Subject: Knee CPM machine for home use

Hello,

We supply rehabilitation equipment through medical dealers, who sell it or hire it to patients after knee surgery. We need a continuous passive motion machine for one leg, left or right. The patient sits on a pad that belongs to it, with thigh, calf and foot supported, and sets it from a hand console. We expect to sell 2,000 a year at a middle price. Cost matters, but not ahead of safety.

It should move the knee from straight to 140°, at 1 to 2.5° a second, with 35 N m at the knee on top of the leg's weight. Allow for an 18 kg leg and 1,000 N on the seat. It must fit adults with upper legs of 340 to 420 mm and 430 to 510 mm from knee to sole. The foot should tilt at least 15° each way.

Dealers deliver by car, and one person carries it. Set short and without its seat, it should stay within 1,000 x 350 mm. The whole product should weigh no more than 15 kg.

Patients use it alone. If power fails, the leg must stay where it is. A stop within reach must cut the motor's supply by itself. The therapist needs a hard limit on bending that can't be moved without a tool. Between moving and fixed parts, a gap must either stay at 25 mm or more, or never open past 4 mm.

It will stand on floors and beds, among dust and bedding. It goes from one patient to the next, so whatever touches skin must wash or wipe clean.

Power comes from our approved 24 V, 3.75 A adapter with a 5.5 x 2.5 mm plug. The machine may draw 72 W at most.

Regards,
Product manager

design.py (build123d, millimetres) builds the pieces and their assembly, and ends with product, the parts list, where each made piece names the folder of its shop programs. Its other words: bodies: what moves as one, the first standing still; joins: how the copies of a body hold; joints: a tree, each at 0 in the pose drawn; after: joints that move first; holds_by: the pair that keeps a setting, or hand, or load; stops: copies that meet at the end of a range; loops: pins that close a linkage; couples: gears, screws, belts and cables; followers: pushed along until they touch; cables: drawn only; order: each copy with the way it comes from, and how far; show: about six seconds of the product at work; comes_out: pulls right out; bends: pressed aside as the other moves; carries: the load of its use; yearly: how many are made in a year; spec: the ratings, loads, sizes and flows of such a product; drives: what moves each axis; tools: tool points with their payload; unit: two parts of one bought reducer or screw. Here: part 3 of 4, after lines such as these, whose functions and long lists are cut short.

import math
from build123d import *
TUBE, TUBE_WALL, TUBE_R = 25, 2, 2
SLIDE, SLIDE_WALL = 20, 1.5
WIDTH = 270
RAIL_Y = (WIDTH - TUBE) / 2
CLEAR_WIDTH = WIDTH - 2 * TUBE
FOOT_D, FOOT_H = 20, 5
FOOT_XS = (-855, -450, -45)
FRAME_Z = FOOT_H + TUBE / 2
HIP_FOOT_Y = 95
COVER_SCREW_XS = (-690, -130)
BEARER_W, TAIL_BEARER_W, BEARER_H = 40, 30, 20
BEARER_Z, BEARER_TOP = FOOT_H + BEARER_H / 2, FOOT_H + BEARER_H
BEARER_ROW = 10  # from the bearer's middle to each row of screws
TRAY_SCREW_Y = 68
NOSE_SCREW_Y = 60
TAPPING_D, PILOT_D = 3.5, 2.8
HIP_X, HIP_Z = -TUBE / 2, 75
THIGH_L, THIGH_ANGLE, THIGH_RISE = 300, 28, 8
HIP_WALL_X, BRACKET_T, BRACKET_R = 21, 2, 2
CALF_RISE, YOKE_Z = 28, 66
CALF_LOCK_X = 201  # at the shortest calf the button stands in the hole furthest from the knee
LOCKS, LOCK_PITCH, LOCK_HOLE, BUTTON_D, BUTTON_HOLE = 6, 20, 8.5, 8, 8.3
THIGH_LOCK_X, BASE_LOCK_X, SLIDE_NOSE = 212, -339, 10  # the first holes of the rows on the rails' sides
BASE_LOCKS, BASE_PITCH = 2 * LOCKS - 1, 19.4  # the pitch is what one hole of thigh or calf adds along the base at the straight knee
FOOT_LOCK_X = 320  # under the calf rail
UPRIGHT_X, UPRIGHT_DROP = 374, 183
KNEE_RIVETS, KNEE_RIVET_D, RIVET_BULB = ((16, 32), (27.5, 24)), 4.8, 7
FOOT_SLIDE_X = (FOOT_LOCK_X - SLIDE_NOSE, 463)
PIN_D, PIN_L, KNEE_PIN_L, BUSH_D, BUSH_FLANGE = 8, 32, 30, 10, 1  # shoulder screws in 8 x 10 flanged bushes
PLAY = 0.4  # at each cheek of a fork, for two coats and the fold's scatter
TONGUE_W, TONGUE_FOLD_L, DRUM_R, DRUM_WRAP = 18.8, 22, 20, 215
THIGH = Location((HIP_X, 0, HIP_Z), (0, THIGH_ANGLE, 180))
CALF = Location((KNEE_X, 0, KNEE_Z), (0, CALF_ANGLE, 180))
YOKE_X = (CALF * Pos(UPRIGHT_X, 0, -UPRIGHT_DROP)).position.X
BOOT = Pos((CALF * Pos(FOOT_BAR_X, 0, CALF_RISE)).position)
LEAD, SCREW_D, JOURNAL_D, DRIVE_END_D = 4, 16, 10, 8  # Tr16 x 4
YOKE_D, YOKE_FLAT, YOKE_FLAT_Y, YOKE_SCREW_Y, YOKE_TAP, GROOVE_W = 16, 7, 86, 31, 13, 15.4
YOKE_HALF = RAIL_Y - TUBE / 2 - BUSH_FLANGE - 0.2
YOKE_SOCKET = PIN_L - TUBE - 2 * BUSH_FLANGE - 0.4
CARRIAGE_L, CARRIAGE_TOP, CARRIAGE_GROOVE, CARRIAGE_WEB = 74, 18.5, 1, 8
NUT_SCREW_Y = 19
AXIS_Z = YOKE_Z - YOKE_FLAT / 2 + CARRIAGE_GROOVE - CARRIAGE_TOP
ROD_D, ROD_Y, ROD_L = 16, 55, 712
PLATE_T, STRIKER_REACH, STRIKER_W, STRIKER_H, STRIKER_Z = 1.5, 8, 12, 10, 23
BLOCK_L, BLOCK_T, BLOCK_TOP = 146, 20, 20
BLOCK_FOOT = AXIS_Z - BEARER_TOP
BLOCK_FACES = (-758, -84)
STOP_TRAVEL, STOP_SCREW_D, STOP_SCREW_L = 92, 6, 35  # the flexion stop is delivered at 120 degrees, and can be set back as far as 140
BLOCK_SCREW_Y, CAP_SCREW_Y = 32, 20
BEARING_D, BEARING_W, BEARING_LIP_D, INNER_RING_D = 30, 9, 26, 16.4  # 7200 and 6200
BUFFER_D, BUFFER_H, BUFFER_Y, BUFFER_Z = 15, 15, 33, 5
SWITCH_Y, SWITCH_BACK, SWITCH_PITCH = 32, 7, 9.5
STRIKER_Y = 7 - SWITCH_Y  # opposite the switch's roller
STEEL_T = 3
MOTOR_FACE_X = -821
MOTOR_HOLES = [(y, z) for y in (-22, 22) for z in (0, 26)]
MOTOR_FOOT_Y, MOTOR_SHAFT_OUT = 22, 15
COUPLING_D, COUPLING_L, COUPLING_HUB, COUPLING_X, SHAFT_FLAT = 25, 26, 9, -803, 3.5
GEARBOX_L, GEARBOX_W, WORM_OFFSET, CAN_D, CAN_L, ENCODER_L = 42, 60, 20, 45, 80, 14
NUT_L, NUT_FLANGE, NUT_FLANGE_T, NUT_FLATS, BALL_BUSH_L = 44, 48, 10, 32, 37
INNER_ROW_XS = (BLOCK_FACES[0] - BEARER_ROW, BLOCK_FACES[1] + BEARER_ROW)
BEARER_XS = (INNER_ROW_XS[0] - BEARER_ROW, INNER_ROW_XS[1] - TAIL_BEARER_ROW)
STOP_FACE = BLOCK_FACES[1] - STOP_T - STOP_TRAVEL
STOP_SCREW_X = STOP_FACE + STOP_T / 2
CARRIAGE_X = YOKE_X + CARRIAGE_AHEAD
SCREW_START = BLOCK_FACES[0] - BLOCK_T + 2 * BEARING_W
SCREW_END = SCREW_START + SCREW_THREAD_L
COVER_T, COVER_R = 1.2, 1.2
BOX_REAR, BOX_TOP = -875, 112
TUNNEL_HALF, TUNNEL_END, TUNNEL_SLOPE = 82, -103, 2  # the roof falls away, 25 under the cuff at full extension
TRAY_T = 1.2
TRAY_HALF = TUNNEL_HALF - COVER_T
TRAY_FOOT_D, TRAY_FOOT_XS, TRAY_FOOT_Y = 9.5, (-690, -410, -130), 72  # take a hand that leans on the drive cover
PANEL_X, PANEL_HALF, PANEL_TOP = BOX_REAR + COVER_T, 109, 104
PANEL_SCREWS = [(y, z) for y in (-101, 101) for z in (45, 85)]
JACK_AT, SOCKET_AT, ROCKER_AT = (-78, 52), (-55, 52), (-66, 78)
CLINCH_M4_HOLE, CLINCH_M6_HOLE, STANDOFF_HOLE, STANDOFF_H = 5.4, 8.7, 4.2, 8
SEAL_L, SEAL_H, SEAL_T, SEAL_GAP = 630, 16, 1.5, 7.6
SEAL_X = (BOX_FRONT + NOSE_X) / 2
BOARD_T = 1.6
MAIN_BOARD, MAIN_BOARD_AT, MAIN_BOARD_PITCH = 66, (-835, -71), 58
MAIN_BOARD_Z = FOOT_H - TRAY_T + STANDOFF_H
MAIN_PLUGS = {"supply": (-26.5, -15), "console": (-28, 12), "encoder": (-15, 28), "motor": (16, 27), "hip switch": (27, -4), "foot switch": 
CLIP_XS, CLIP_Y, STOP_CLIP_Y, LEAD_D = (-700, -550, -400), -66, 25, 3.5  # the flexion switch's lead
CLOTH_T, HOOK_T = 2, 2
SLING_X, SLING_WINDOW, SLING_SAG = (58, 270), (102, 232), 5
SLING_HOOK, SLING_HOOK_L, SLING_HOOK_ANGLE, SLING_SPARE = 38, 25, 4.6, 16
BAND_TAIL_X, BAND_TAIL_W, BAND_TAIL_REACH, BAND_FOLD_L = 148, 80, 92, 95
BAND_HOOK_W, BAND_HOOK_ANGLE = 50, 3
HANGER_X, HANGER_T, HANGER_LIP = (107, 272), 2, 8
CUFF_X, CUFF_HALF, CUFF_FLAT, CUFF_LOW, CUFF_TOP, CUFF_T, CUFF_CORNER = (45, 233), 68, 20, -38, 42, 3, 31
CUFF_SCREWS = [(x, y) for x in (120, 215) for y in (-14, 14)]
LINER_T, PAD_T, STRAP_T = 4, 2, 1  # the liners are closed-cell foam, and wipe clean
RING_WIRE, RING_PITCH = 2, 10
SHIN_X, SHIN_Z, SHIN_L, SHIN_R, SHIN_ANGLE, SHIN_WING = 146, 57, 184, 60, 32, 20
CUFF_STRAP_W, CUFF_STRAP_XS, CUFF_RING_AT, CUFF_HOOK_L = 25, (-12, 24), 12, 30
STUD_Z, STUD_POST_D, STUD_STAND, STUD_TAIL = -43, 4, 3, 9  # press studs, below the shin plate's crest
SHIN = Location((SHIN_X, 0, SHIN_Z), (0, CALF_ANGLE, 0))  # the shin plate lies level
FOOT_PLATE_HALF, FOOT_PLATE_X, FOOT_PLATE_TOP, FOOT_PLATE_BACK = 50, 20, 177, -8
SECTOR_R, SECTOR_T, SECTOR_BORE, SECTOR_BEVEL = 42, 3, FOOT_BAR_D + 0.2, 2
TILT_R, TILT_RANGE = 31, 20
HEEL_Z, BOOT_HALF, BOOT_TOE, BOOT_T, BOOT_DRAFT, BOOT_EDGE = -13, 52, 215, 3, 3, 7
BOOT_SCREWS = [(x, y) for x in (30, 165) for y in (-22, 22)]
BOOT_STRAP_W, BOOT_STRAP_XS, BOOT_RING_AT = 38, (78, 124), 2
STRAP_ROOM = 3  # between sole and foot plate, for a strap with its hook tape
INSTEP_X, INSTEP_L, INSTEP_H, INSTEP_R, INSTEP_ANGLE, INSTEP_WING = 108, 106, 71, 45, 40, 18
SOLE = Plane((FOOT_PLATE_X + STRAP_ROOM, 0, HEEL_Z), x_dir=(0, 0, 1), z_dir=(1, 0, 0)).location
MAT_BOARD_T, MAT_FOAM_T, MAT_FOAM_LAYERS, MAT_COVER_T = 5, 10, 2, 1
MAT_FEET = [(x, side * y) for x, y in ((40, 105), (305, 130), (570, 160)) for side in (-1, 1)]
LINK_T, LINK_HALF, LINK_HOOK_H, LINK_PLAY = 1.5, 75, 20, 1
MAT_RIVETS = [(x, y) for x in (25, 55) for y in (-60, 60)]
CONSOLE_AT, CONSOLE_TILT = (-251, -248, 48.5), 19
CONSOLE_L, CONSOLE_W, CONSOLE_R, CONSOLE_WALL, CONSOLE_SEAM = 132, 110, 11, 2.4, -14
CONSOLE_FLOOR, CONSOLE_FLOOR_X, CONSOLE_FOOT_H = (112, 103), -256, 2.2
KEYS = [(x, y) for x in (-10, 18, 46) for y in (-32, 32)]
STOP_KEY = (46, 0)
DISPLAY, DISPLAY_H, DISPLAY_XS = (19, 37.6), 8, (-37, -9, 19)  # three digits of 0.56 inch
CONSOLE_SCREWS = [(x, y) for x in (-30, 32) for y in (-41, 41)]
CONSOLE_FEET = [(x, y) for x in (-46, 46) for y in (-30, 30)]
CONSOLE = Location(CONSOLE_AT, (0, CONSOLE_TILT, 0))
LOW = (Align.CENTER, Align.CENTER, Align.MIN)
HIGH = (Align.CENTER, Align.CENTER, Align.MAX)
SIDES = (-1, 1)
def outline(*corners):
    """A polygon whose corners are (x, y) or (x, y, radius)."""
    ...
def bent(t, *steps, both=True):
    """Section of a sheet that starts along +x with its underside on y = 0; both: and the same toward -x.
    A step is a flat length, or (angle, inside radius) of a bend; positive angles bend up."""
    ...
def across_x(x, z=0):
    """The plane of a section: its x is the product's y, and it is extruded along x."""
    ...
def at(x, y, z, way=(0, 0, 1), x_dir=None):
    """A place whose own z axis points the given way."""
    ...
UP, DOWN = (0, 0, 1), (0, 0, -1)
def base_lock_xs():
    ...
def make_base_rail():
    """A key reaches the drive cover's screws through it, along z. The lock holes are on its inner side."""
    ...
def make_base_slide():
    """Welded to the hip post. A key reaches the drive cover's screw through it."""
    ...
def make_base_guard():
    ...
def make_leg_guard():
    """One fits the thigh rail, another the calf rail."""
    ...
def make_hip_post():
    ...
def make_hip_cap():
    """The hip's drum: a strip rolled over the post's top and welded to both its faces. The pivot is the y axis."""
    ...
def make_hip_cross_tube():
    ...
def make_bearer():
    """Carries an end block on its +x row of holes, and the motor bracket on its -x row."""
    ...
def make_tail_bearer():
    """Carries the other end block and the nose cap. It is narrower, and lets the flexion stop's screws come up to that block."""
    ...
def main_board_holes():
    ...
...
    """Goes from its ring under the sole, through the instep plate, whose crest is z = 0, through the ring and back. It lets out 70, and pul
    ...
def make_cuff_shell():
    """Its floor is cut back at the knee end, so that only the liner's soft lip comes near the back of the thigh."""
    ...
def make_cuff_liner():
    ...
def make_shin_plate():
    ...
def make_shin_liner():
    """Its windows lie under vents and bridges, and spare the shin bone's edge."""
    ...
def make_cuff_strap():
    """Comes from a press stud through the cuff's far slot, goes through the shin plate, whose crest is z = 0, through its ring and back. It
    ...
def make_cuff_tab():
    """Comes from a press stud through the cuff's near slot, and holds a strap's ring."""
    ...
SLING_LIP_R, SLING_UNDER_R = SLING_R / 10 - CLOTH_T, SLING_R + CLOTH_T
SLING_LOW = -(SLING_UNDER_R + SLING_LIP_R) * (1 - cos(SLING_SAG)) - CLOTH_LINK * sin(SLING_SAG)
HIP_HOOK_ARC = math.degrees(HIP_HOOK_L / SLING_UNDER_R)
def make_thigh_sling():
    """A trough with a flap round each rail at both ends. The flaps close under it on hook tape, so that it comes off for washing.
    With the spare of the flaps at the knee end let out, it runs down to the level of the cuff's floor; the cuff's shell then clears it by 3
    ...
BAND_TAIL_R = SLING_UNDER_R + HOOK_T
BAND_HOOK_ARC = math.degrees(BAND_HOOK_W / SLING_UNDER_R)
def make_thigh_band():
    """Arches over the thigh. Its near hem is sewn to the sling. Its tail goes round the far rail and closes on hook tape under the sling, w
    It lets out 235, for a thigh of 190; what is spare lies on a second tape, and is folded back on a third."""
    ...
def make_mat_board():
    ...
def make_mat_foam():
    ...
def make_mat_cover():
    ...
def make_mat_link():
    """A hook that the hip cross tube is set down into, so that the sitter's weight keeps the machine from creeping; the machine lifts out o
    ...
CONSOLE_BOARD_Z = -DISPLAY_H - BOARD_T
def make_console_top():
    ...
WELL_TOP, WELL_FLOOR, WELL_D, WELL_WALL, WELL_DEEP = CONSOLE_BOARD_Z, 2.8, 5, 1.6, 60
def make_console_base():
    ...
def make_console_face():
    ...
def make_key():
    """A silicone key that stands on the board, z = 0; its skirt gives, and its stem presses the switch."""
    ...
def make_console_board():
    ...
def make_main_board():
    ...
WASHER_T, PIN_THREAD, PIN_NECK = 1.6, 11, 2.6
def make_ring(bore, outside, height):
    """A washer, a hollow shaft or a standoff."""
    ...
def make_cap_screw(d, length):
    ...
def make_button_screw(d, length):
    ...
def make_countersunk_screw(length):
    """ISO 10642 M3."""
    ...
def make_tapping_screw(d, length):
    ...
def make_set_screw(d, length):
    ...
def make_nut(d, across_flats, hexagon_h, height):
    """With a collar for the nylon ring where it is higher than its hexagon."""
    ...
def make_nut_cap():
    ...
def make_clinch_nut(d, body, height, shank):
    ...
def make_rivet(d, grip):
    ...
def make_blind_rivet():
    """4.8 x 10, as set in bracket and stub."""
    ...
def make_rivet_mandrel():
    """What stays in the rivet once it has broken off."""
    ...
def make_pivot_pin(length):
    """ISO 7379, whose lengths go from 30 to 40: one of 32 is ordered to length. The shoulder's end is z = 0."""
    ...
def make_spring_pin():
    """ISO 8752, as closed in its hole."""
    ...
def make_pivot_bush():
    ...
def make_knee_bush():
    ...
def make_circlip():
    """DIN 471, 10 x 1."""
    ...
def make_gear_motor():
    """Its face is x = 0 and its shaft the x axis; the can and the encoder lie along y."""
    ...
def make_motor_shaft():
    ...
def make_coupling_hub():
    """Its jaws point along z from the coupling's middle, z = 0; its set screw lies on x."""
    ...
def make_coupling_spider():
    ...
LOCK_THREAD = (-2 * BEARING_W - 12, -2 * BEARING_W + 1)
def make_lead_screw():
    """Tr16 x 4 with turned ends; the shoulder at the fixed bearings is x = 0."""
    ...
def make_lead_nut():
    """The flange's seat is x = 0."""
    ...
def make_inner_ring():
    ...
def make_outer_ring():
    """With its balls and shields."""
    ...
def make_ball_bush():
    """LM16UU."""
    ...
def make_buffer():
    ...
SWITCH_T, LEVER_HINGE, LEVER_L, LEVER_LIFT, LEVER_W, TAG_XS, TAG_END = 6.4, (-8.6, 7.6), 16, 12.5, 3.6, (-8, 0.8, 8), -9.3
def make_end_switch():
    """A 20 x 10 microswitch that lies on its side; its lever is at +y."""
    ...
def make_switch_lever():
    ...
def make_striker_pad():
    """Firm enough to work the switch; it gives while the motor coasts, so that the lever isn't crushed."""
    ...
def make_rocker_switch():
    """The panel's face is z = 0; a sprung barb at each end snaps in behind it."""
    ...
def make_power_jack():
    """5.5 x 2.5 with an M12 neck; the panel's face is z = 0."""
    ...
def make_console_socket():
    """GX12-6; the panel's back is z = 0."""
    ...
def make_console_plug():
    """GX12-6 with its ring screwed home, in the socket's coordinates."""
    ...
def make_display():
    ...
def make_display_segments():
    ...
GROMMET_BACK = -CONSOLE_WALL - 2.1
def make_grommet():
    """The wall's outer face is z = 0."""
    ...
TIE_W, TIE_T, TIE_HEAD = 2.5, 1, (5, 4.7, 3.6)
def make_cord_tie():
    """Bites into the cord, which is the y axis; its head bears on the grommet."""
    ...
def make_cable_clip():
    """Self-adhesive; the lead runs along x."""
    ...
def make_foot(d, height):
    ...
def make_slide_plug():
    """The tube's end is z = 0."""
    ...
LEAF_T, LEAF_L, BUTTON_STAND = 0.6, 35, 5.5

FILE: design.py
def make_snap_button():
    """A hairpin leaf along x that presses on both walls of the slide's bore, with its button drawn up along z.
    The button's straight side reaches through the rail's whole wall, wherever the slide lies in its play."""
    seat = SLIDE / 2 - SLIDE_WALL + 0.2
    z = seat - LEAF_T / 2
    with BuildPart() as clip:
        with BuildSketch(Plane.XZ):
            with BuildLine():
                FilletPolyline((6, z), (-6, z), (-LEAF_L, 2.4), (-LEAF_L, -2.4), (-6, -z), (6, -z), radius=1.8)
            trace(line_width=LEAF_T)
        extrude(amount=5, both=True)
        for sink, mode in ((0, Mode.ADD), (LEAF_T, Mode.SUBTRACT)):
            radius, top = BUTTON_D / 2 - sink, SLIDE / 2 + BUTTON_STAND - sink
            revolve(Plane.XZ * outline((0, seat - LEAF_T), (radius, seat - LEAF_T), (radius, top, 2 - sink), (0, top)), Axis.Z, mode=mode)
    return clip.part


KNOB_STUD = 12


def make_star_knob():
    """DIN 6336, 32 with an M6 stud."""
    with BuildPart() as knob:
        with BuildSketch(Plane.XY.offset(10)) as star:
            Circle(16)
            with PolarLocations(18, 7):
                Circle(4.8, mode=Mode.SUBTRACT)
            fillet(star.vertices(), 1.9)
        extrude(amount=11)
        fillet(knob.faces().sort_by(Axis.Z)[-1].edges(), 1.2)
        Cylinder(12 / 2, 10, align=LOW)
        Cylinder(6 / 2, KNOB_STUD, align=HIGH)
    return knob.part


def make_strap_ring(width):
    """A welded wire rectangle; its bars lie along x."""
    with BuildSketch() as middle:
        RectangleRounded(width + 2 * RING_WIRE, RING_PITCH, RING_WIRE)
    with BuildPart() as ring:
        with BuildSketch(across_x(0)):
            with Locations((RING_PITCH / 2, 0)):
                Circle(RING_WIRE / 2)
        sweep(path=middle.wire())
    return ring.part


def make_hook_tape(width, *steps):
    """It lies on z = 0 and runs along y from the origin."""
    with BuildPart() as tape:
        extrude(across_x(0) * bent(HOOK_T, *steps, both=False), width / 2, both=True)
    return tape.part


STUD_NECK = 1


def make_press_stud():
    """The male half with its eyelet, as set in the cuff, whose outside is z = 0."""
    post, eyelet = STUD_POST_D / 2, -CUFF_T - 0.4
    with BuildPart() as stud:
        revolve(Plane.XZ * outline((0, eyelet), (4, eyelet), (4, -CUFF_T), (post, -CUFF_T), (post, 0), (5.5, 0), (5.5, STUD_NECK), (3, STUD_NECK),
                                   (3, STUD_STAND - 0.5), (0, STUD_STAND - 0.5)), Axis.Z)
    return stud.part


def make_press_socket():
    """The female half with its cap, as set in a strap, in the stud's coordinates. The spring that grips the stud isn't drawn"""
    post, cap = STUD_POST_D / 2, STUD_STAND + STRAP_T
    with BuildPart() as socket:
        revolve(Plane.XZ * outline((0, STUD_STAND - 0.5), (3, STUD_STAND - 0.5), (3, STUD_NECK), (5.5, STUD_NECK), (5.5, STUD_STAND), (post, STUD_STAND),
                                   (post, cap), (6, cap), (6, cap + 1.5, 1.2), (0, cap + 1.5)), Axis.Z)
    return socket.part


# ================================================================ Places. Pairs list the near side (-y) first
def pair(frame, x, y, z, inward=False, x_dir=(1, 0, 0)):
    """Two places at -y and +y whose z axes point outward, or inward."""
    places = [frame * at(x, side * y, z, (0, -side if inward else side, 0), x_dir) for side in SIDES]
    return sorted(places, key=lambda place: place.position.Y)


def rails(frame, x, z):
    return sorted([frame * Pos(x, side * RAIL_Y, z) for side in SIDES], key=lambda place: place.position.Y)


def point(frame, x=0, y=0, z=0):
    return [round(value, 2) for value in (frame * Pos(x, y, z)).position]


def way(frame, x=0, y=0, z=0):
    return [round(value, 5) for value in (frame * Pos(x, y, z)).position - frame.position]


WORLD, TURNED = Location(), Rot(0, 0, 180)
BLOCKS = [Pos(BLOCK_FACES[0], 0, AXIS_Z), Pos(BLOCK_FACES[1], 0, AXIS_Z) * TURNED]
STOP = Pos(STOP_FACE, 0, AXIS_Z) * TURNED
ENDS = [BLOCKS[0], STOP]  # what carries the switches and buffers
BEARERS = [Pos(x, 0, BEARER_Z) for x in BEARER_XS]
CARRIAGE = Pos(CARRIAGE_X, 0, AXIS_Z)
PLATES = [CARRIAGE * turn * Pos(CARRIAGE_L / 2, 0, 0) for turn in (TURNED, WORLD)]
MOTOR = Pos(MOTOR_FACE_X, 0, AXIS_Z)
HUBS = [at(COUPLING_X, 0, AXIS_Z, (-side, 0, 0), UP) for side in SIDES]
BEARINGS = [at(x, 0, AXIS_Z, (1, 0, 0)) for x in (SCREW_START - 2 * BEARING_W, SCREW_START - BEARING_W, SCREW_END)]
SWITCHES = [end * at(-SWITCH_BACK, SWITCH_Y, BLOCK_TOP, UP, (0, -1, 0)) for end in ENDS]
STOP_CLIP = Location((STOP_SCREW_X, STOP_CLIP_Y, AXIS_Z + BLOCK_TOP), (0, 0, 90))
JACK, ROCKER = [at(PANEL_X, y, z, (-1, 0, 0), (0, 1, 0)) for y, z in (JACK_AT, ROCKER_AT)]
SOCKET = at(PANEL_X + TRAY_T, *SOCKET_AT, (-1, 0, 0), (0, 1, 0))
CONTROLLER = Pos(*MAIN_BOARD_AT, MAIN_BOARD_Z)
BASE_TUBES = pair(WORLD, 0, RAIL_Y, FRAME_Z, inward=True)
THIGH_TUBES, THIGH_SLIDES = pair(THIGH, 0, RAIL_Y, THIGH_RISE), pair(THIGH, 0, RAIL_Y, THIGH_RISE, inward=True)
THIGH_TUBES[0], THIGH_SLIDES[0] = THIGH_SLIDES[0], THIGH_TUBES[0]  # the near rail's lock holes face outward
CALF_TUBES = rails(CALF, 0, CALF_RISE)
FOOT_SLIDES = [tube * Rot(180, 0, 0) for tube in CALF_TUBES]
LEG_GUARDS = [tube * Pos(sum(xs) / LOCKS, 0, TUBE / 2) for tube, xs in ((THIGH_SLIDES[0], thigh_lock_xs()), (CALF_TUBES[0], calf_lock_xs()))]
BUTTONS = [tube * place for tubes, place in ((CALF_TUBES, Pos(CALF_LOCK_X, 0, 0)), (THIGH_SLIDES, Pos(THIGH_LOCK_X, 0, 0)), (BASE_TUBES, Pos(BASE_LOCK_X, 0, 0) * TURNED),
                                             (FOOT_SLIDES, Pos(FOOT_LOCK_X, 0, 0) * TURNED)) for tube in tubes]
HINGES = [(THIGH, 0, 0, TUBE / 2), (CALF, 0, 0, TONGUE_W / 2 + BRACKET_T), (CALF, UPRIGHT_X, -UPRIGHT_DROP, TUBE / 2)]  # frame, x, z, half width
HIP_BUSHES, KNEE_BUSHES, YOKE_BUSHES = [pair(frame, x, RAIL_Y + half, z) + pair(frame, x, RAIL_Y - half, z, inward=True) for frame, x, z, half in HINGES]
PIN_SEATS = pair(THIGH, 0, RAIL_Y + PIN_L / 2, 0) + pair(CALF, 0, RAIL_Y + KNEE_PIN_L / 2, 0)
YOKE_PINS = pair(CALF, UPRIGHT_X, YOKE_HALF - YOKE_SOCKET, -UPRIGHT_DROP)

RIVETS = [place for x, z in KNEE_RIVETS for place in pair(CALF, x, WIDTH / 2 + PLAY + BRACKET_T, z) + pair(CALF, x, CLEAR_WIDTH / 2 - PLAY - BRACKET_T, z, inward=True)]
SLING = THIGH * Pos(0, 0, THIGH_RISE + TUBE / 2)
INSTEP = SOLE * Pos(INSTEP_X, 0, INSTEP_H)
CUFF_STRAPS = [CALF * SHIN * Pos(x, 0, 0) for x in CUFF_STRAP_XS]
BOOT_STRAPS = [BOOT * SOLE * Pos(x, 0, INSTEP_H) for x in BOOT_STRAP_XS]
SHIN_SIDE, INSTEP_SIDE = [Pos(0, 0, -r) * Rot(-angle, 0, 0) * Pos(0, 0, r + STRAP_T) for r, angle in ((SHIN_R, SHIN_ANGLE), (INSTEP_R, INSTEP_ANGLE))]  # on a strap, where the near wing begins
STUDS = [place for strap in CUFF_STRAPS for place in pair(strap, 0, CUFF_HALF, STUD_Z)]
SLING_CENTRE = SLING * Pos(0, 0, SLING_LOW + SLING_UNDER_R)
SLING_HOOKS = [SLING_CENTRE * Rot(side * SLING_HOOK_ANGLE, 0, 0) * Pos((SLING_X[1] + SLING_WINDOW[1]) / 2, -SLING_HOOK_L / 2, -SLING_UNDER_R - HOOK_T) for side in SIDES]
HIP_HOOKS = [SLING_CENTRE * Rot(angle, 0, 0) * Pos((SLING_X[0] + SLING_WINDOW[0]) / 2, 0, -SLING_UNDER_R - HOOK_T) for angle in (-SLING_HOOK_ANGLE, SLING_HOOK_ANGLE - HIP_HOOK_ARC)]
BAND_HOOKS = [SLING_CENTRE * Rot(angle - BAND_HOOK_ARC / 2, 0, 0) * Pos(BAND_TAIL_X, 0, -BAND_TAIL_R - drop)
              for angle, drop in ((-BAND_HOOK_ANGLE, 0), (BAND_HOOK_ANGLE, 0), (BAND_HOOK_ARC, CLOTH_T + HOOK_T))]
SUNK_SCREWS = [CALF * Pos(x, y, CUFF_LOW + CUFF_T) for x, y in CUFF_SCREWS] + [BOOT * SOLE * Pos(x, y, BOOT_T) for x, y in BOOT_SCREWS]
SUNK_GRIPS = [CUFF_T + HANGER_T] * len(CUFF_SCREWS) + [BOOT_T + STRAP_ROOM + BRACKET_T] * len(BOOT_SCREWS)
CORD_EXIT = CONSOLE * at(CONSOLE_L / 2, 0, CONSOLE_SEAM, (1, 0, 0))
OVER, SUNK = Rot(180, 0, 0), Pos(0, 0, -0.04)

if __name__ == "__main__":
    base_rail, base_slide, hip_post, hip_cap, slot_seal, end_block = make_base_rail(), make_base_slide(), make_hip_post(), make_hip_cap(), make_slot_seal(), make_end_block()
    carriage_plate, thigh_rail, thigh_slide, hip_bracket = make_carriage_plate(), make_thigh_rail(), make_thigh_slide(), make_hip_bracket()
    knee_tongue, knee_bracket, calf_rail, upright, gusset = make_knee_tongue(), make_knee_bracket(), make_calf_rail(), make_upright(), make_gusset()
    knee_stub, calf_slide, leg_guard = make_knee_stub(), make_calf_slide(), make_leg_guard()
    foot_slide, foot_bar, tilt_sector, cuff_strap, boot_strap, key = make_foot_slide(), make_foot_bar(), make_tilt_sector(), make_cuff_strap(), make_boot_strap(), make_key()
    inner_ring, outer_ring, ball_bush, guide_shaft, buffer = make_inner_ring(), make_outer_ring(), make_ball_bush(), make_ring(10, ROD_D, ROD_L), make_buffer()
    coupling_hub, end_switch, switch_lever, cable_clip = make_coupling_hub(), make_end_switch(), make_switch_lever(), make_cable_clip()
    pivot_pin, knee_pin, stop_pin, pivot_bush, knee_bush = make_pivot_pin(PIN_L), make_pivot_pin(KNEE_PIN_L), make_spring_pin(), make_pivot_bush(), make_knee_bush()
    snap_button, star_knob, stop_screw = make_snap_button(), make_star_knob(), make_set_screw(STOP_SCREW_D, STOP_SCREW_L)
    slide_plug, foot, console_foot = make_slide_plug(), make_foot(FOOT_D, FOOT_H), make_foot(8, CONSOLE_FOOT_H)
    cuff_ring, boot_ring, display, segments = make_strap_ring(CUFF_STRAP_W), make_strap_ring(BOOT_STRAP_W), make_display(), make_display_segments()
    cuff_tab, press_stud, press_socket = make_cuff_tab(), make_press_stud(), make_press_socket()
    sling_hook, band_hook, cuff_hook = make_hook_tape(SLING_HOOK, SLING_HOOK_L), make_hook_tape(BAND_TAIL_W, (BAND_HOOK_ARC, SLING_UNDER_R)), make_hook_tape(CUFF_STRAP_W, CUFF_HOOK_L)
    hip_hook = make_hook_tape(SLING_HOOK, (HIP_HOOK_ARC, SLING_UNDER_R))
    boot_hook = make_hook_tape(BOOT_STRAP_W, BOOT_SLOPE, (INSTEP_ANGLE - 90, BOOT_KNEE_R + STRAP_T), BOOT_TIP)
    block_screw, bracket_nut, yoke_screw, drive_screw = make_cap_screw(5, 12), make_nut(5, 8, 4.7, 6.2), make_cap_screw(5, 14), make_cap_screw(4, 10)
    switch_screw, nut_screw, plate_screw, cover_screw = make_cap_screw(2, 12), make_button_screw(5, 20), make_button_screw(5, 10), make_button_screw(4, 8)
    board_screw, shaft_screw, hub_screw = make_button_screw(3, 6), make_set_screw(5, 10), make_set_screw(4, 8)
    cuff_screw, boot_screw = make_countersunk_screw(10), make_countersunk_screw(14)
    sheet_screw, console_screw, washer, standoff = make_tapping_screw(TAPPING_D, 9.5), make_tapping_screw(2.2, 9.5), make_ring(6.4, 12, WASHER_T), make_ring(3, STANDOFF_HOLE, STANDOFF_H)
    pivot_nut, shell_nut, knee_rivet, mat_rivet = make_nut(6, 10, 5.2, 7), make_nut(3, 5.5, 2.4, 4), make_blind_rivet(), make_rivet(4, MAT_BOARD_T + LINK_T)
    cover_nut, knob_nut, nut_cap = make_clinch_nut(4, 7.9, 2, CLINCH_M4_HOLE), make_clinch_nut(6, 11, 4, CLINCH_M6_HOLE), make_nut_cap()
    tray_foot = make_foot(TRAY_FOOT_D, FOOT_H - TRAY_T)
    mat_foam, striker_pad, rivet_mandrel = make_mat_foam(), make_striker_pad(), make_rivet_mandrel()

    assembly = Compound(children=[
        *[place * base_rail for place in BASE_TUBES],  # Base rail
        *[place * base_slide for place in BASE_TUBES],  # Base slide
        BASE_TUBES[0] * Pos(sum(base_lock_xs()) / BASE_LOCKS, 0, TUBE / 2) * make_base_guard(),  # Base guard-1
        *[place * hip_post for place in rails(WORLD, HIP_X, FOOT_H)],  # Hip post
        *[place * hip_cap for place in rails(WORLD, HIP_X, HIP_Z)],  # Hip cap
        Pos(HIP_X, 0, FRAME_Z) * make_hip_cross_tube(),  # Hip cross tube-1
        BEARERS[0] * make_bearer(),  # Bearer-1
        BEARERS[1] * make_tail_bearer(),  # Tail bearer-1
        Pos(0, 0, FOOT_H) * make_base_tray(),  # Base tray-1
        WORLD * make_drive_cover(),  # Drive cover-1
        WORLD * make_motor_cover(),  # Motor cover-1
        WORLD * make_nose_cap(),  # Nose cap-1
        *[Pos(SEAL_X, side * (face - SEAL_T / 2), YOKE_Z + level * (SEAL_GAP + SEAL_H) / 2) * slot_seal for level, face in ((-1, TRAY_HALF - TRAY_T), (1, TRAY_HALF)) for side in SIDES],  # Slot seal
        *[Pos(x, y, FOOT_H) * foot for x, y in [(x, side * RAIL_Y) for x in FOOT_XS for side in SIDES] + MAT_FEET + [(HIP_X, side * HIP_FOOT_Y) for side in SIDES]],  # Rubber foot
        *[Pos(x, side * TRAY_FOOT_Y, FOOT_H - TRAY_T) * tray_foot for x in TRAY_FOOT_XS for side in SIDES],  # Tray foot

        *[place * end_block for place in BLOCKS],  # End block
        at(BLOCK_FACES[0] - BLOCK_T, 0, AXIS_Z, (-1, 0, 0), (0, 1, 0)) * make_bearing_cap(),  # Bearing cap-1
        MOTOR * make_motor_bracket(),  # Motor bracket-1
        MOTOR * make_gear_motor(),  # Gear motor-1
        MOTOR * make_motor_shaft(),  # Gear motor shaft-1
        *[place * coupling_hub for place in HUBS],  # Coupling hub
        HUBS[0] * make_coupling_spider(),  # Coupling spider-1
        Pos(SCREW_START, 0, AXIS_Z) * make_lead_screw(),  # Lead screw-1
        *[place * inner_ring for place in BEARINGS[:2]],  # Thrust bearing inner ring
        *[place * outer_ring for place in BEARINGS[:2]],  # Thrust bearing outer ring
        BEARINGS[2] * inner_ring,  # Tail bearing inner ring-1
        BEARINGS[2] * outer_ring,  # Tail bearing outer ring-1
        BEARINGS[0] * OVER * make_nut(JOURNAL_D, 16, 8.4, 11.4),  # Bearing nut-1
        BEARINGS[2] * Pos(0, 0, BEARING_W) * make_circlip(),  # Circlip-1
        *[at((sum(BLOCK_FACES) - ROD_L) / 2, side * ROD_Y, AXIS_Z, (1, 0, 0)) * guide_shaft for side in SIDES],  # Guide shaft
        STOP * make_flexion_stop(),  # Flexion stop-1
        *[at(STOP_SCREW_X, side * ROD_Y, AXIS_Z - ROD_D / 2 - STOP_SCREW_L, DOWN) * stop_screw for side in SIDES],  # Stop screw
        *[end * at(0, side * BUFFER_Y, BUFFER_Z, (1, 0, 0)) * buffer for end in ENDS for side in SIDES],  # Buffer
        *[place * end_switch for place in SWITCHES],  # End switch
        *[place * switch_lever for place in SWITCHES],  # End switch lever

        CARRIAGE * make_carriage(),  # Carriage-1
        *[place * carriage_plate for place in PLATES],  # Carriage plate
        *[place * Pos(PLATE_T, STRIKER_Y, STRIKER_Z) * striker_pad for place in PLATES],  # Striker pad
        *[CARRIAGE * at(0, side * ROD_Y, 0, (end, 0, 0)) * ball_bush for end in SIDES for side in SIDES],  # Ball bush
        PLATES[1] * Pos(PLATE_T, 0, 0) * make_lead_nut(),  # Lead nut-1
        Pos(YOKE_X, 0, YOKE_Z) * make_yoke(),  # Yoke-1

        *[place * thigh_rail for place in THIGH_TUBES],  # Thigh rail
        *[place * thigh_slide for place in THIGH_SLIDES],  # Thigh slide
        *[place * leg_guard for place in LEG_GUARDS],  # Leg guard
        *[place * hip_bracket for place in rails(THIGH, 0, 0)],  # Hip bracket
        *[place * knee_tongue for place in rails(THIGH, THIGH_L, 0)],  # Knee tongue
        SLING * make_thigh_sling(),  # Thigh sling-1
        SLING * make_thigh_band(),  # Thigh band-1
        *[place * sling_hook for place in SLING_HOOKS],  # Sling hook
        *[place * hip_hook for place in HIP_HOOKS],  # Long sling hook
        *[place * band_hook for place in BAND_HOOKS],  # Band hook
        *[place * pivot_bush for place in HIP_BUSHES + YOKE_BUSHES],  # Pivot bush
        *[place * knee_bush for place in KNEE_BUSHES],  # Knee bush
        *[place * pivot_pin for place in [seat * OVER for seat in PIN_SEATS[:2]] + YOKE_PINS],  # Pivot pin
        *[seat * OVER * knee_pin for seat in PIN_SEATS[2:]],  # Knee pin
        *[place * stop_pin for place in pair(CALF, STOP_PIN_AT[0], RAIL_Y, STOP_PIN_AT[1])],  # Stop pin
        *[seat * Pos(0, 0, WASHER_T) * pivot_nut for seat in PIN_SEATS],  # Pivot nut
        *[seat * Pos(0, 0, WASHER_T) * nut_cap for seat in PIN_SEATS],  # Nut cap
        *[place * washer for place in PIN_SEATS + pair(BOOT, -TILT_R, FOOT_PLATE_HALF - BRACKET_T, 0, inward=True)],  # Washer
        *[place * snap_button for place in BUTTONS],  # Snap button

        *[place * calf_rail for place in CALF_TUBES],  # Calf rail
        *[place * calf_slide for place in CALF_TUBES],  # Calf slide
        *[place * knee_stub for place in CALF_TUBES],  # Knee stub
        *[place * knee_bracket for place in rails(CALF, 0, 0)],  # Knee bracket
        *[place * knee_rivet for place in RIVETS],  # Knee rivet
        *[place * rivet_mandrel for place in RIVETS],  # Rivet mandrel
        *[place * upright for place in rails(CALF, UPRIGHT_X, -UPRIGHT_DROP)],  # Upright
        *[place * gusset for place in rails(CALF, 0, 0)],  # Gusset
        CALF * make_cuff_hanger(),  # Cuff hanger-1
        CALF * make_cuff_shell(),  # Cuff shell-1
        CALF * make_cuff_liner(),  # Cuff liner-1
        CALF * SHIN * make_shin_plate(),  # Shin plate-1
        CALF * SHIN * make_shin_liner(),  # Shin liner-1
        *[place * cuff_strap for place in CUFF_STRAPS],  # Cuff strap
        *[place * cuff_tab for place in CUFF_STRAPS],  # Cuff tab
        *[place * SHIN_SIDE * Pos(0, CUFF_RING_AT + RING_PITCH / 2, FOLD_R) * cuff_ring for place in CUFF_STRAPS],  # Cuff ring
        *[place * TURNED * SHIN_SIDE * cuff_hook for place in CUFF_STRAPS],  # Cuff hook
        *[place * press_stud for place in STUDS],  # Press stud
        *[place * press_socket for place in STUDS],  # Press socket

        *[place * foot_slide for place in FOOT_SLIDES],  # Foot slide
        *[tube * at(FOOT_SLIDE_X[1], 0, 0, (1, 0, 0), UP) * slide_plug for tube in CALF_TUBES],  # Slide plug
        *[place * foot_bar for place in pair(BOOT, 0, RAIL_Y - SLIDE / 2, 0, inward=True)],  # Foot bar
        *[place * tilt_sector for place in pair(BOOT, 0, FOOT_PLATE_HALF, 0)],  # Tilt sector
        *[place * knob_nut for place in pair(BOOT, -TILT_R, FOOT_PLATE_HALF + SECTOR_T, 0)],  # Knob nut
        *[place * star_knob for place in pair(BOOT, -TILT_R, FOOT_PLATE_HALF - BRACKET_T - WASHER_T, 0, inward=True)],  # Star knob
        BOOT * make_foot_plate(),  # Foot plate-1
        BOOT * SOLE * make_boot_shell(),  # Boot shell-1
        BOOT * SOLE * make_boot_liner(),  # Boot liner-1
        BOOT * INSTEP * make_instep_plate(),  # Instep plate-1
        BOOT * INSTEP * make_instep_liner(),  # Instep liner-1
        *[place * boot_strap for place in BOOT_STRAPS],  # Boot strap
        *[place * INSTEP_SIDE * Pos(0, BOOT_RING_AT + RING_PITCH / 2, FOLD_R) * boot_ring for place in BOOT_STRAPS],  # Boot ring
        *[place * TURNED * INSTEP_SIDE * boot_hook for place in BOOT_STRAPS],  # Boot hook
        *[place * SUNK * cuff_screw for place in SUNK_SCREWS[:len(CUFF_SCREWS)]],  # Cuff screw
        *[place * SUNK * boot_screw for place in SUNK_SCREWS[len(CUFF_SCREWS):]],  # Boot screw
        *[place * Pos(0, 0, -grip) * OVER * shell_nut for place, grip in zip(SUNK_SCREWS, SUNK_GRIPS)],  # Shell nut

        Pos(0, 0, FOOT_H) * make_mat_board(),  # Mat board-1
        *[Pos(0, 0, FOOT_H + MAT_BOARD_T + layer * MAT_FOAM_T) * mat_foam for layer in range(MAT_FOAM_LAYERS)],  # Mat foam
        Pos(0, 0, FOOT_H) * make_mat_cover(),  # Mat cover-1
        Pos(0, 0, FOOT_H) * make_mat_link(),  # Mat link-1
        *[Pos(x, y, FOOT_H + MAT_BOARD_T) * mat_rivet for x, y in MAT_RIVETS],  # Mat rivet

        CONTROLLER * make_main_board(),  # Main board-1
        *[CONTROLLER * Pos(x, y, -STANDOFF_H) * standoff for x, y in main_board_holes()],  # Standoff
        *[CONTROLLER * Pos(x, y, BOARD_T) * board_screw for x, y in main_board_holes()],  # Board screw
        ROCKER * make_rocker_switch(),  # Rocker switch-1
        JACK * make_power_jack(),  # Power jack-1
        JACK * Pos(0, 0, -TRAY_T) * OVER * make_nut(12, 14, 4.3, 4.3),  # Jack nut-1
        SOCKET * make_console_socket(),  # Console socket-1
        SOCKET * Pos(0, 0, TRAY_T) * make_nut(12, 14, 2, 2),  # Socket nut-1
        SOCKET * make_console_plug(),  # Console plug-1
        *[place * cable_clip for place in [Pos(x, CLIP_Y, FOOT_H) for x in CLIP_XS] + [STOP_CLIP]],  # Cable clip

        CONSOLE * make_console_top(),  # Console top-1
        CONSOLE * make_console_base(),  # Console base-1
        CONSOLE * make_console_face(),  # Console face-1
        CONSOLE * Pos(0, 0, CONSOLE_BOARD_Z) * make_console_board(),  # Console board-1
        *[CONSOLE * Pos(x, y, -DISPLAY_H) * key for x, y in KEYS],  # Key
        CONSOLE * Pos(*STOP_KEY, -DISPLAY_H) * key,  # Stop key-1
        *[CONSOLE * Pos(x, 0, 0) * display for x in DISPLAY_XS],  # Display
        *[CONSOLE * Pos(x, 0, 0) * segments for x in DISPLAY_XS],  # Display segments
        CORD_EXIT * make_grommet(),  # Cord grommet-1
        CONSOLE * Location((CONSOLE_L / 2 + GROMMET_BACK - TIE_HEAD[1] / 2, 0, CONSOLE_SEAM), (0, 0, 90)) * make_cord_tie(),  # Cord tie-1
        *[CONSOLE * Pos(x, y, WELL_TOP - WELL_FLOOR) * OVER * console_screw for x, y in CONSOLE_SCREWS],  # Console screw
        *[Pos(CONSOLE_FLOOR_X + x, CONSOLE_AT[1] + y, CONSOLE_FOOT_H) * console_foot for x, y in CONSOLE_FEET],  # Console foot

        *[at(x, side * BLOCK_SCREW_Y, BEARER_TOP - TUBE_WALL, DOWN) * block_screw for x in INNER_ROW_XS for side in SIDES],  # Block screw
        *[BEARERS[0] * at(-BEARER_ROW, side * MOTOR_FOOT_Y, BEARER_H / 2 - TUBE_WALL, DOWN) * block_screw for side in SIDES],  # Bracket screw
        *[MOTOR * Pos(MOTOR_FOOT_X, side * MOTOR_FOOT_Y, STEEL_T - BLOCK_FOOT) * bracket_nut for side in SIDES],  # Bracket nut
        *[MOTOR * at(STEEL_T, y, z, (1, 0, 0)) * drive_screw for y, z in MOTOR_HOLES],  # Motor screw
        *[BLOCKS[0] * at(-BLOCK_T - STEEL_T, side * CAP_SCREW_Y, 0, (-1, 0, 0)) * drive_screw for side in SIDES],  # Cap screw
        *[block * Pos(-BLOCK_T / 2, side * ROD_Y, ROD_D / 2 + 10) * shaft_screw for block in BLOCKS for side in SIDES],  # Shaft screw
        *[hub * at(SHAFT_FLAT + 8, 0, (COUPLING_HUB - COUPLING_L) / 2, (1, 0, 0)) * hub_screw for hub in HUBS],  # Hub screw
        *[place * Pos(side * SWITCH_PITCH / 2, 0, SWITCH_T) * switch_screw for place in SWITCHES for side in SIDES],  # Switch screw
        *[PLATES[0] * at(PLATE_T, side * NUT_SCREW_Y, 0, (1, 0, 0)) * plate_screw for side in SIDES],  # Plate screw
        *[PLATES[1] * at(PLATE_T + NUT_FLANGE_T, side * NUT_SCREW_Y, 0, (1, 0, 0)) * nut_screw for side in SIDES],  # Nut screw
        *[Pos(YOKE_X, side * YOKE_SCREW_Y, YOKE_Z + YOKE_FLAT / 2) * yoke_screw for side in SIDES],  # Yoke screw
        *[place * cover_nut for place in [place for x in COVER_SCREW_XS for place in pair(WORLD, x, TRAY_HALF - TRAY_T, FRAME_Z, inward=True)] + [at(PANEL_X + TRAY_T, y, z, (1, 0, 0)) for y, z in PANEL_SCREWS]],  # Cover nut
        *[place * cover_screw for place in [place for x, lap in zip(COVER_SCREW_XS, (COVER_T, 0)) for place in pair(WORLD, x, TUNNEL_HALF + lap, FRAME_Z)] + [at(BOX_REAR, y, z, (-1, 0, 0)) for y, z in PANEL_SCREWS]],  # Cover screw
        *[at(x, side * TRAY_SCREW_Y, FOOT_H - TRAY_T, DOWN) * sheet_screw for x in INNER_ROW_XS for side in SIDES],  # Tray screw
        *[at(NOSE_END, side * NOSE_SCREW_Y, BEARER_Z, (1, 0, 0)) * sheet_screw for side in SIDES],  # Nose screw
    ])


# ================================================================ Product
def made(name, material, finish, **more):
    return {name: {"folder": name.lower().replace(" ", "_"), "material": material, "finish": finish, **more}}


def bought(name, sold_as, material=None, finish=None, grams=None, **more):
    facts = {"material": material, "finish": finish, "grams": grams}
    return {name: {"bought": sold_as, **{word: fact for word, fact in facts.items() if fact}, **more}}


def thread(male, d, pitch, start, end):
    return {"male": male, "d": d, "pitch": pitch, "from": list(start), "to": list(end)}

def copies(name, first, last=None):
    """copies("Pin", 3) are the first three; copies("Pin", 3, 4) the third and fourth."""
    return [f"{name}-{i}" for i in (range(first, last + 1) if last else range(1, first + 1))]


def each(firsts, seconds, how):
    """Joins copy by copy; the shorter list is gone through again."""
    return [[firsts[i % len(firsts)], seconds[i % len(seconds)], how] for i in range(max(len(firsts), len(seconds)))]


def put(names, source=None, travel=30, **more):
    step = {"put": [names] if isinstance(names, str) else names, **more}
    return {**step, "from": list(source), "travel": travel} if source else step


def put_pair(name, first, travel=30, inward=False):
    """A near and a far copy, each from its own side, or from between the two."""
    return [put(f"{name}-{first + i}", (0, -side if inward else side, 0), travel) for i, side in enumerate(SIDES)]


def group(name, *steps):
    return {"group": name, "steps": list(steps)}


def lead(d, finish, *stations):
    """A station is a place and a heading, and its body where that isn't the frame."""
    return {"d": d, "finish": finish, "through": [[body[0] if body else "frame", list(place), list(heading)] for place, heading, *body in stations]}


def board_plug(name):
    return point(CONTROLLER, *MAIN_PLUGS[name], BOARD_T + 8)


def switch_tags(switch):
    return point(switch, TAG_XS[1], TAG_END, SWITCH_T / 2)


REAR, FRONT, NEAR, FAR = (-1, 0, 0), (1, 0, 0), (0, -1, 0), (0, 1, 0)
THIGH_ALONG, CALF_ALONG, CALF_UP = way(THIGH, x=1), way(CALF, x=1), way(CALF, z=1)
THIGH_BACK, CALF_BACK, CALF_DOWN, FACE_UP, FACE_DOWN = way(THIGH, x=-1), way(CALF, x=-1), way(CALF, z=-1), way(CONSOLE, z=1), way(CONSOLE, z=-1)
EXTRUDED, SHEET, STEEL = "aluminium 6063-T6", "aluminium 5052-H32", "mild steel S235"
WHITE, WHITE_PLASTIC, GREY, BLUE = "#f0f0f0 paint", "#f2f2f2 plastic", "#8e8e8c fabric", "#4a7bd0 foam"
MOTOR_NAME = "worm gear motor 24 V 40 W, 9:1, 330 rpm, 0.9 N m, with Hall encoder"
SCREW_NAME = "lead screw Tr16 x 4 with turned ends and bronze flange nut"
THRUST_NAME, COUPLING_NAME = "angular contact ball bearing 7200 B 2RS, 10 x 30 x 9", "jaw coupling 25 x 26, bores 8, 3 N m"
SWITCH_NAME, DISPLAY_NAME = "roller-lever microswitch 20 x 10, changeover, 30 V DC 5 A", "LED display, three digits 0.56 inch, amber, common cathode, 5 V"
JACK_NAME, SOCKET_NAME = "DC power jack 5.5 x 2.5 with M12 nut, 24 V 5 A", "GX12-6 panel socket with nut, 125 V 3 A"
RIVET_NAME = "steel blind rivet 4.8 x 10, dome, zinc steel, grip 4 to 6"
MOTOR_CAN = point(MOTOR, -GEARBOX_L / 2 - 2, GEARBOX_W / 2, WORM_OFFSET)
STUD_NAME = "press stud 12, four-part, ring spring, nickel-plated brass"
LEAD_Z, BLOCK_SIDE = FOOT_H + 1 + LEAD_D / 2, -BLOCK_L / 2 - 3.5
FULL_STROKE = {"flexion stop": STOP_TRAVEL, "base length": 0, "thigh length": 0, "calf length": 0}  # the stop set back, the telescopes locked in their first holes
MIDDLE_LEG = {"base length": (3 + 2) * BASE_PITCH, "thigh length": 3 * LOCK_PITCH, "calf length": 2 * LOCK_PITCH}

product = {
    "name": "Knee CPM rehabilitation machine",
    "yearly": 2000,
    "pieces": {
        **{name: piece for kind in ("Base rail", "Base slide", "Hip post", "Hip cross tube", "Bearer", "Tail bearer", "Thigh rail", "Thigh slide", "Knee stub", "Calf slide", "Calf rail", "Upright", "Foot slide", "Foot bar")
           for name, piece in made(kind, EXTRUDED, WHITE).items()},
        **{name: piece for kind in ("Base guard", "Leg guard", "Base tray", "Drive cover", "Motor cover", "Hip cap", "Hip bracket", "Knee tongue", "Knee bracket", "Gusset", "Cuff hanger", "Tilt sector", "Foot plate", "Mat link")
           for name, piece in made(kind, SHEET, WHITE).items()},
        **{name: piece for kind in ("Nose cap", "Boot shell", "Cuff shell", "Shin plate", "Instep plate", "Console top", "Console base")
           for name, piece in made(kind, "ABS", WHITE_PLASTIC).items()},
        **made("Slot seal", "rubber EPDM", "black rubber"),
        **made("End block", "aluminium 6061-T6", "aluminium"),
        **made("Flexion stop", "aluminium 6061-T6", "aluminium"),
        **made("Carriage", EXTRUDED, "aluminium"),
        **made("Bearing cap", STEEL, "zinc steel"),
        **made("Motor bracket", STEEL, "zinc steel"),
        **made("Carriage plate", "steel DC01", "zinc steel"),
        **made("Yoke", "steel C45", "zinc steel"),
        **made("Thigh sling", "fabric", "#7f7f7f fabric"),
        **made("Thigh band", "fabric", GREY),
        **made("Cuff strap", "fabric", GREY),
        **made("Cuff tab", "fabric", GREY),
        **made("Boot strap", "fabric", GREY),
        **made("Cuff liner", "foam", BLUE),
        **made("Shin liner", "foam", BLUE),
        **made("Boot liner", "foam", "#969696 foam"),
        **made("Instep liner", "foam", "#969696 foam"),
        **made("Mat board", "plywood", "plywood"),
        **made("Mat foam", "foam", "#e8e4d0 foam"),
        **made("Mat cover", "fabric, PU-coated", "#6cc2bb fabric"),
        **made("Console face", "acrylic", "black plastic"),
        **made("Key", "silicone", "#262626 rubber"),
        **made("Stop key", "silicone", "#f0602a rubber", folder="key"),
        **made("Main board", "FR4", "green"),
        **made("Console board", "FR4", "green"),

        **bought("Gear motor", MOTOR_NAME, "steel", "zinc steel", 720, threads=[thread(False, 4, 0.7, (0, y, z), (-9, y, z)) for y, z in MOTOR_HOLES]),
        **bought("Gear motor shaft", MOTOR_NAME, "steel", "ground steel", 17),
        **bought("Coupling hub", COUPLING_NAME, "aluminium", "aluminium", 13,
                 threads=[thread(False, 4, 0.7, (COUPLING_D / 2, 0, (COUPLING_HUB - COUPLING_L) / 2), (SHAFT_FLAT, 0, (COUPLING_HUB - COUPLING_L) / 2))]),
        **bought("Coupling spider", COUPLING_NAME, "TPU", "red plastic", 2),
        **bought("Lead screw", SCREW_NAME, "steel C45", "steel", 845, threads=[thread(True, JOURNAL_D, 1, (LOCK_THREAD[0], 0, 0), (LOCK_THREAD[1], 0, 0))]),
        **bought("Lead nut", SCREW_NAME, "bronze", "bronze", 220),
        **bought("Thrust bearing inner ring", THRUST_NAME, "bearing steel", "ground steel", 9),
        **bought("Thrust bearing outer ring", THRUST_NAME, "bearing steel", "ground steel", 22),
        **bought("Tail bearing inner ring", "BEARING 6200"),
        **bought("Tail bearing outer ring", "BEARING 6200"),
        **bought("Bearing nut", "ISO10511 M10x1"),
        **bought("Circlip", "shaft circlip DIN 471 10 x 1, groove 9.6 x 1.1", "spring steel", "blackened spring steel", 0.4, flexible=True),
        **bought("Guide shaft", "hollow linear shaft 16 h6 x 10 x 712, hardened", "hardened shaft steel", "ground steel", 685),
        **bought("Ball bush", "linear ball bush 16 x 28 x 37, standard, 774 N", "bearing steel", "ground steel", 69),
        **bought("Buffer", "rubber buffer 15 x 15 with M4 stud", "rubber", "black rubber", 5, threads=[thread(True, 4, 0.7, (0, 0, 0), (0, 0, -10))]),
        **bought("End switch", SWITCH_NAME, "pbt", "black plastic", 1.6),
        **bought("End switch lever", SWITCH_NAME, "stainless steel 301", "stainless steel", 0.25),
        **bought("Striker pad", "self-adhesive foam pad 12 x 10 x 8", "foam", "black foam", 0.15),
        **bought("Rocker switch", "rocker switch 21 x 15, snap-in, on-off, 30 V DC 6 A", "pa6", "black plastic", 4),
        **bought("Power jack", JACK_NAME, "pa6, glass-filled", "black plastic", 2.6, threads=[thread(True, 12, 1, (0, 0, -14), (0, 0, 0))]),
        **bought("Jack nut", JACK_NAME, "brass", "nickel", 2, threads=[thread(False, 12, 1, (0, 0, 0), (0, 0, 4.3))]),
        **bought("Console socket", SOCKET_NAME, "zinc alloy", "nickel", 6.3, threads=[thread(True, 12, 1, (0, 0, 0), (0, 0, 9.5))]),
        **bought("Socket nut", SOCKET_NAME, "brass", "nickel", 1, threads=[thread(False, 12, 1, (0, 0, 0), (0, 0, 2))]),
        **bought("Console plug", "GX12-6 cable plug, 125 V 3 A", "zinc alloy", "nickel", 12.7, threads=[thread(False, 12, 1, (0, 0, 4.5), (0, 0, 9.5))]),
        **bought("Display", DISPLAY_NAME, "pbt", "black plastic", 6),
        **bought("Display segments", DISPLAY_NAME, "epoxy", "#d8b050 plastic", 0.2),
        **bought("Cord grommet", "cord grommet with bend guard for a 7 mm hole and 4 mm cable", "rubber", "grey rubber", 0.5, flexible=True),
        **bought("Cord tie", "cable tie 2.5 x 100, nylon, 80 N", "pa66", "white plastic", 0.15, flexible=True),
        **bought("Cable clip", "self-adhesive cable clip 3.5 mm", "pa6", "white plastic", 0.4, flexible=True),
        **bought("Pivot pin", "shoulder screw 8 x 32, M6, 12.9, zinc flake", "alloy steel 12.9", "zinc flake steel", 20, threads=[thread(True, 6, 1, (0, 0, -PIN_NECK), (0, 0, -PIN_THREAD))]),
        **bought("Knee pin", "shoulder screw 8 x 30, M6, 12.9, ISO 7379, zinc flake", "alloy steel 12.9", "zinc flake steel", 19, threads=[thread(True, 6, 1, (0, 0, -PIN_NECK), (0, 0, -PIN_THREAD))]),
        **bought("Stop pin", "slotted spring pin ISO 8752 5 x 32, heavy duty, 17.54 kN", "spring steel", "zinc steel", 2.9),
        **bought("Knee rivet", RIVET_NAME, "mild steel", "zinc steel", 1.69, set=True),
        **bought("Rivet mandrel", RIVET_NAME, "mild steel", "zinc steel", 0.65, set=True),
        **bought("Pivot bush", "flanged plain bush 8 x 10 x 3, flange 15, plastic", "filled pa6 with solid lubricant", "light grey plastic", 0.3),
        **bought("Knee bush", "flanged composite bush 8 x 10 x 5.5, flange 15", "mild steel strip with sintered bronze and PTFE lining", "tin-plated steel", 1.9),
        **bought("Snap button", "spring clip with 8 mm snap button for 20 mm square tube", "spring steel", "zinc steel", 4.5, flexible=True),
        **bought("Star knob", "star knob 32, M6x12 stud, DIN 6336", "pa6, glass-filled", "light grey plastic", 15, threads=[thread(True, 6, 1, (0, 0, 0), (0, 0, -KNOB_STUD))]),
        **bought("Nut cap", "push-on cap for M6 nut", "polyethylene", WHITE_PLASTIC, 0.8),
        **bought("Slide plug", "tube end plug or cap, domed plug for tube 20 x 20 x 1-2", "polyethylene", WHITE_PLASTIC, 2.2),
        **bought("Cuff ring", "welded rectangular ring, 2 mm wire, for 25 mm webbing", "stainless steel 304", "stainless steel", 1.9),
        **bought("Boot ring", "welded rectangular ring, 2 mm wire, for 38 mm webbing", "stainless steel 304", "stainless steel", 2.5),
        **bought("Cuff hook", "sew-on hook tape 25 wide, cut 30 long", "fabric", GREY, 0.3),
        **bought("Boot hook", "sew-on hook tape 38 wide, cut 53 long", "fabric", GREY, 0.8),
        **bought("Sling hook", "sew-on hook tape 38 wide, cut 25 long", "fabric", GREY, 0.4),
        **bought("Long sling hook", "sew-on hook tape 38 wide, cut 70 long", "fabric", GREY, 1.1),
        **bought("Band hook", "sew-on hook tape 50 wide, cut 80 long", "fabric", GREY, 1.6),
        **bought("Press stud", STUD_NAME, "brass", "nickel", 0.7, set=True),
        **bought("Press socket", STUD_NAME, "brass", "nickel", 1.2, set=True),
        **{name: {"bought": standard} for name, standard in {
            "Rubber foot": "FOOT 20x5", "Tray foot": "FOOT 9.5x3.8", "Console foot": "FOOT 8x2.2", "Pivot nut": "ISO7040 M6", "Washer": "ISO7089 M6", "Mat rivet": "RIVET 4x6.5",
            "Knob nut": "CLINCH M6", "Cover nut": "CLINCH M4", "Standoff": "STANDOFF M3x8", "Cuff screw": "ISO10642 M3x10", "Boot screw": "ISO10642 M3x14", "Shell nut": "ISO10511 M3",
            "Block screw": "ISO4762 M5x12", "Bracket screw": "ISO4762 M5x12", "Bracket nut": "ISO7040 M5", "Yoke screw": "ISO4762 M5x14", "Motor screw": "ISO4762 M4x10", "Cap screw": "ISO4762 M4x10",
            "Switch screw": "ISO4762 M2x12", "Shaft screw": "ISO4026 M5x10", "Stop screw": "ISO4026 M6x35", "Hub screw": "ISO4026 M4x8", "Nut screw": "ISO7380 M5x20", "Plate screw": "ISO7380 M5x10",
            "Cover screw": "ISO7380 M4x8", "Board screw": "ISO7380 M3x6", "Tray screw": "TAPPING 3.5x9.5", "Nose screw": "TAPPING 3.5x9.5",
            "Console screw": "TAPPING 2.2x9.5"}.items()},
    },
    "bodies": {
        "frame": ["Base rail-1"],
        "screw": ["Lead screw-1", "Gear motor shaft-1", *copies("Coupling hub", 2), "Coupling spider-1", *copies("Hub screw", 2), *copies("Thrust bearing inner ring", 2),
                  "Tail bearing inner ring-1", "Bearing nut-1", "Circlip-1"],
        "carriage": ["Carriage-1", *copies("Carriage plate", 2), *copies("Striker pad", 2), *copies("Ball bush", 4), "Lead nut-1", "Yoke-1", *copies("Plate screw", 2), *copies("Nut screw", 2),
                     *copies("Yoke screw", 2), *copies("Pivot pin", 3, 4)],
        "flexion stop": ["Flexion stop-1", *copies("Stop screw", 2), *copies("Buffer", 3, 4), "End switch-2", *copies("Switch screw", 3, 4), "Cable clip-4"],
        "hip frame": [*copies("Hip post", 2), *copies("Hip cap", 2), "Hip cross tube-1", *copies("Base slide", 2), *copies("Snap button", 5, 6), *copies("Pivot bush", 4),
                      *copies("Rubber foot", 7, 14), "Mat link-1", "Mat board-1", *copies("Mat rivet", 4), *copies("Mat foam", 2), "Mat cover-1"],
        "thigh slides": [*copies("Thigh slide", 2), *copies("Hip bracket", 2), *copies("Snap button", 3, 4), *copies("Pivot pin", 2), *copies("Pivot nut", 2), *copies("Washer", 2), *copies("Nut cap", 2)],
        "thigh": [*copies("Thigh rail", 2), "Leg guard-1", *copies("Knee tongue", 2), *copies("Knee bush", 4), "Thigh sling-1", "Thigh band-1", *copies("Sling hook", 2), *copies("Long sling hook", 2), *copies("Band hook", 3)],
        "calf slides": [*copies("Calf slide", 2), *copies("Knee stub", 2), *copies("Knee bracket", 2), *copies("Knee rivet", 8), *copies("Rivet mandrel", 8), *copies("Snap button", 2),
                        *copies("Knee pin", 2), *copies("Pivot nut", 3, 4), *copies("Washer", 3, 4), *copies("Nut cap", 3, 4), *copies("Stop pin", 2)],
        "calf": [*copies("Calf rail", 2), "Leg guard-2", *copies("Upright", 2), *copies("Gusset", 2),
                 *copies("Pivot bush", 5, 8), "Cuff hanger-1", "Cuff shell-1", "Cuff liner-1", "Shin plate-1", "Shin liner-1", *copies("Cuff strap", 2), *copies("Cuff tab", 2),
                 *copies("Cuff ring", 2), *copies("Cuff hook", 2), *copies("Press stud", 4), *copies("Press socket", 4), *copies("Cuff screw", 4), *copies("Shell nut", 4),
                 *copies("Foot slide", 2), *copies("Slide plug", 2), *copies("Foot bar", 2), *copies("Tilt sector", 2), *copies("Knob nut", 2), *copies("Star knob", 2),
                 *copies("Washer", 5, 6), *copies("Snap button", 7, 8)],
        "boot": ["Foot plate-1", "Boot shell-1", "Boot liner-1", "Instep plate-1", "Instep liner-1", *copies("Boot strap", 2), *copies("Boot ring", 2), *copies("Boot hook", 2),
                 *copies("Boot screw", 4), *copies("Shell nut", 5, 8)],
        "extension lever": ["End switch lever-1"],
        "flexion lever": ["End switch lever-2"],
    },
    "joins": [
        # TIG welds, made in jigs before the powder coat
        *each(["Bearer-1"], copies("Base rail", 2), "weld"), *each(["Tail bearer-1"], copies("Base rail", 2), "weld"),
        *each(copies("Base slide", 2) + copies("Hip cap", 2), copies("Hip post", 2), "weld"), *each(["Hip cross tube-1"], copies("Hip post", 2), "weld"),
        *each(copies("Hip bracket", 2), copies("Thigh slide", 2), "weld"), *each(copies("Knee tongue", 2), copies("Thigh rail", 2), "weld"),
        *each(copies("Calf slide", 2), copies("Knee stub", 2), "weld"),
        *each(copies("Upright", 2), copies("Calf rail", 2), "weld"), *each(copies("Gusset", 2), copies("Calf rail", 2), "weld"),
        *each(copies("Gusset", 2), copies("Upright", 2), "weld"), *each(["Cuff hanger-1"], copies("Calf rail", 2), "weld"),
        *each(copies("Foot bar", 2), copies("Foot slide", 2), "weld"), *each(copies("Tilt sector", 2), copies("Foot bar", 2), "weld"),
        *each(["Base guard-1", *copies("Leg guard", 2)], ["Base rail-1", "Thigh rail-1", "Calf rail-1"], "weld"),
        # Bought parts that bring their own oversize; bushes and bearings are drawn at their nominal sizes
        *each(copies("Pivot bush", 4), copies("Hip post", 2), "press"), *each(copies("Knee bush", 4), copies("Knee tongue", 2), "press"),
        *each(copies("Pivot bush", 5, 8), copies("Upright", 2), "press"), *each(copies("Thrust bearing inner ring", 2) + ["Tail bearing inner ring-1"], ["Lead screw-1"], "press"),
        *each(copies("Stop pin", 2), copies("Knee bracket", 2), "press"), *each(copies("Slide plug", 2), copies("Foot slide", 2), "press"),
        *each(copies("Cover nut", 8) + copies("Standoff", 4), ["Base tray-1"], "press"), *each(copies("Knob nut", 2), copies("Tilt sector", 2), "press"),
        *each(copies("Nut cap", 4), copies("Pivot nut", 4), "press"),  # a bead in the cap grips the nut's corners; it isn't drawn
        ["Rocker switch-1", "Base tray-1", "snap"], *each(copies("Rivet mandrel", 8), copies("Knee rivet", 8), "crimp"),
        *each(copies("Snap button", 8), copies("Calf slide", 2) + copies("Thigh slide", 2) + copies("Base slide", 2) + copies("Foot slide", 2), "clamp"),
        *each(copies("Slot seal", 2) + copies("Cable clip", 3), ["Base tray-1"], "glue"), ["Cable clip-4", "Flexion stop-1", "glue"], *each(copies("Slot seal", 3, 4), ["Drive cover-1"], "glue"),
        *each(copies("Striker pad", 2), copies("Carriage plate", 2), "glue"), *each(copies("Tray foot", 6), ["Base tray-1"], "glue"),
        *each(copies("Rubber foot", 6), copies("Base rail", 2), "glue"), *each(copies("Rubber foot", 13, 14), ["Hip cross tube-1"], "glue"), ["Hip cross tube-1", "Mat link-1", "rests"],
        *each(copies("Rubber foot", 7, 12) + ["Mat foam-1", "Mat cover-1"], ["Mat board-1"], "glue"), ["Mat foam-2", "Mat foam-1", "glue"],
        ["Cuff liner-1", "Cuff shell-1", "glue"], ["Boot liner-1", "Boot shell-1", "glue"], ["Instep liner-1", "Instep plate-1", "glue"],
        ["Shin liner-1", "Shin plate-1", "glue"],
        # The straps are threaded under the plates' bridges and looped round the bars of their rings; no stitches are drawn
        *each(copies("Cuff strap", 2), ["Shin plate-1"], "tie"), *each(copies("Boot strap", 2), ["Instep plate-1"], "tie"), *each(copies("Boot strap", 2), ["Boot shell-1"], "tie"),
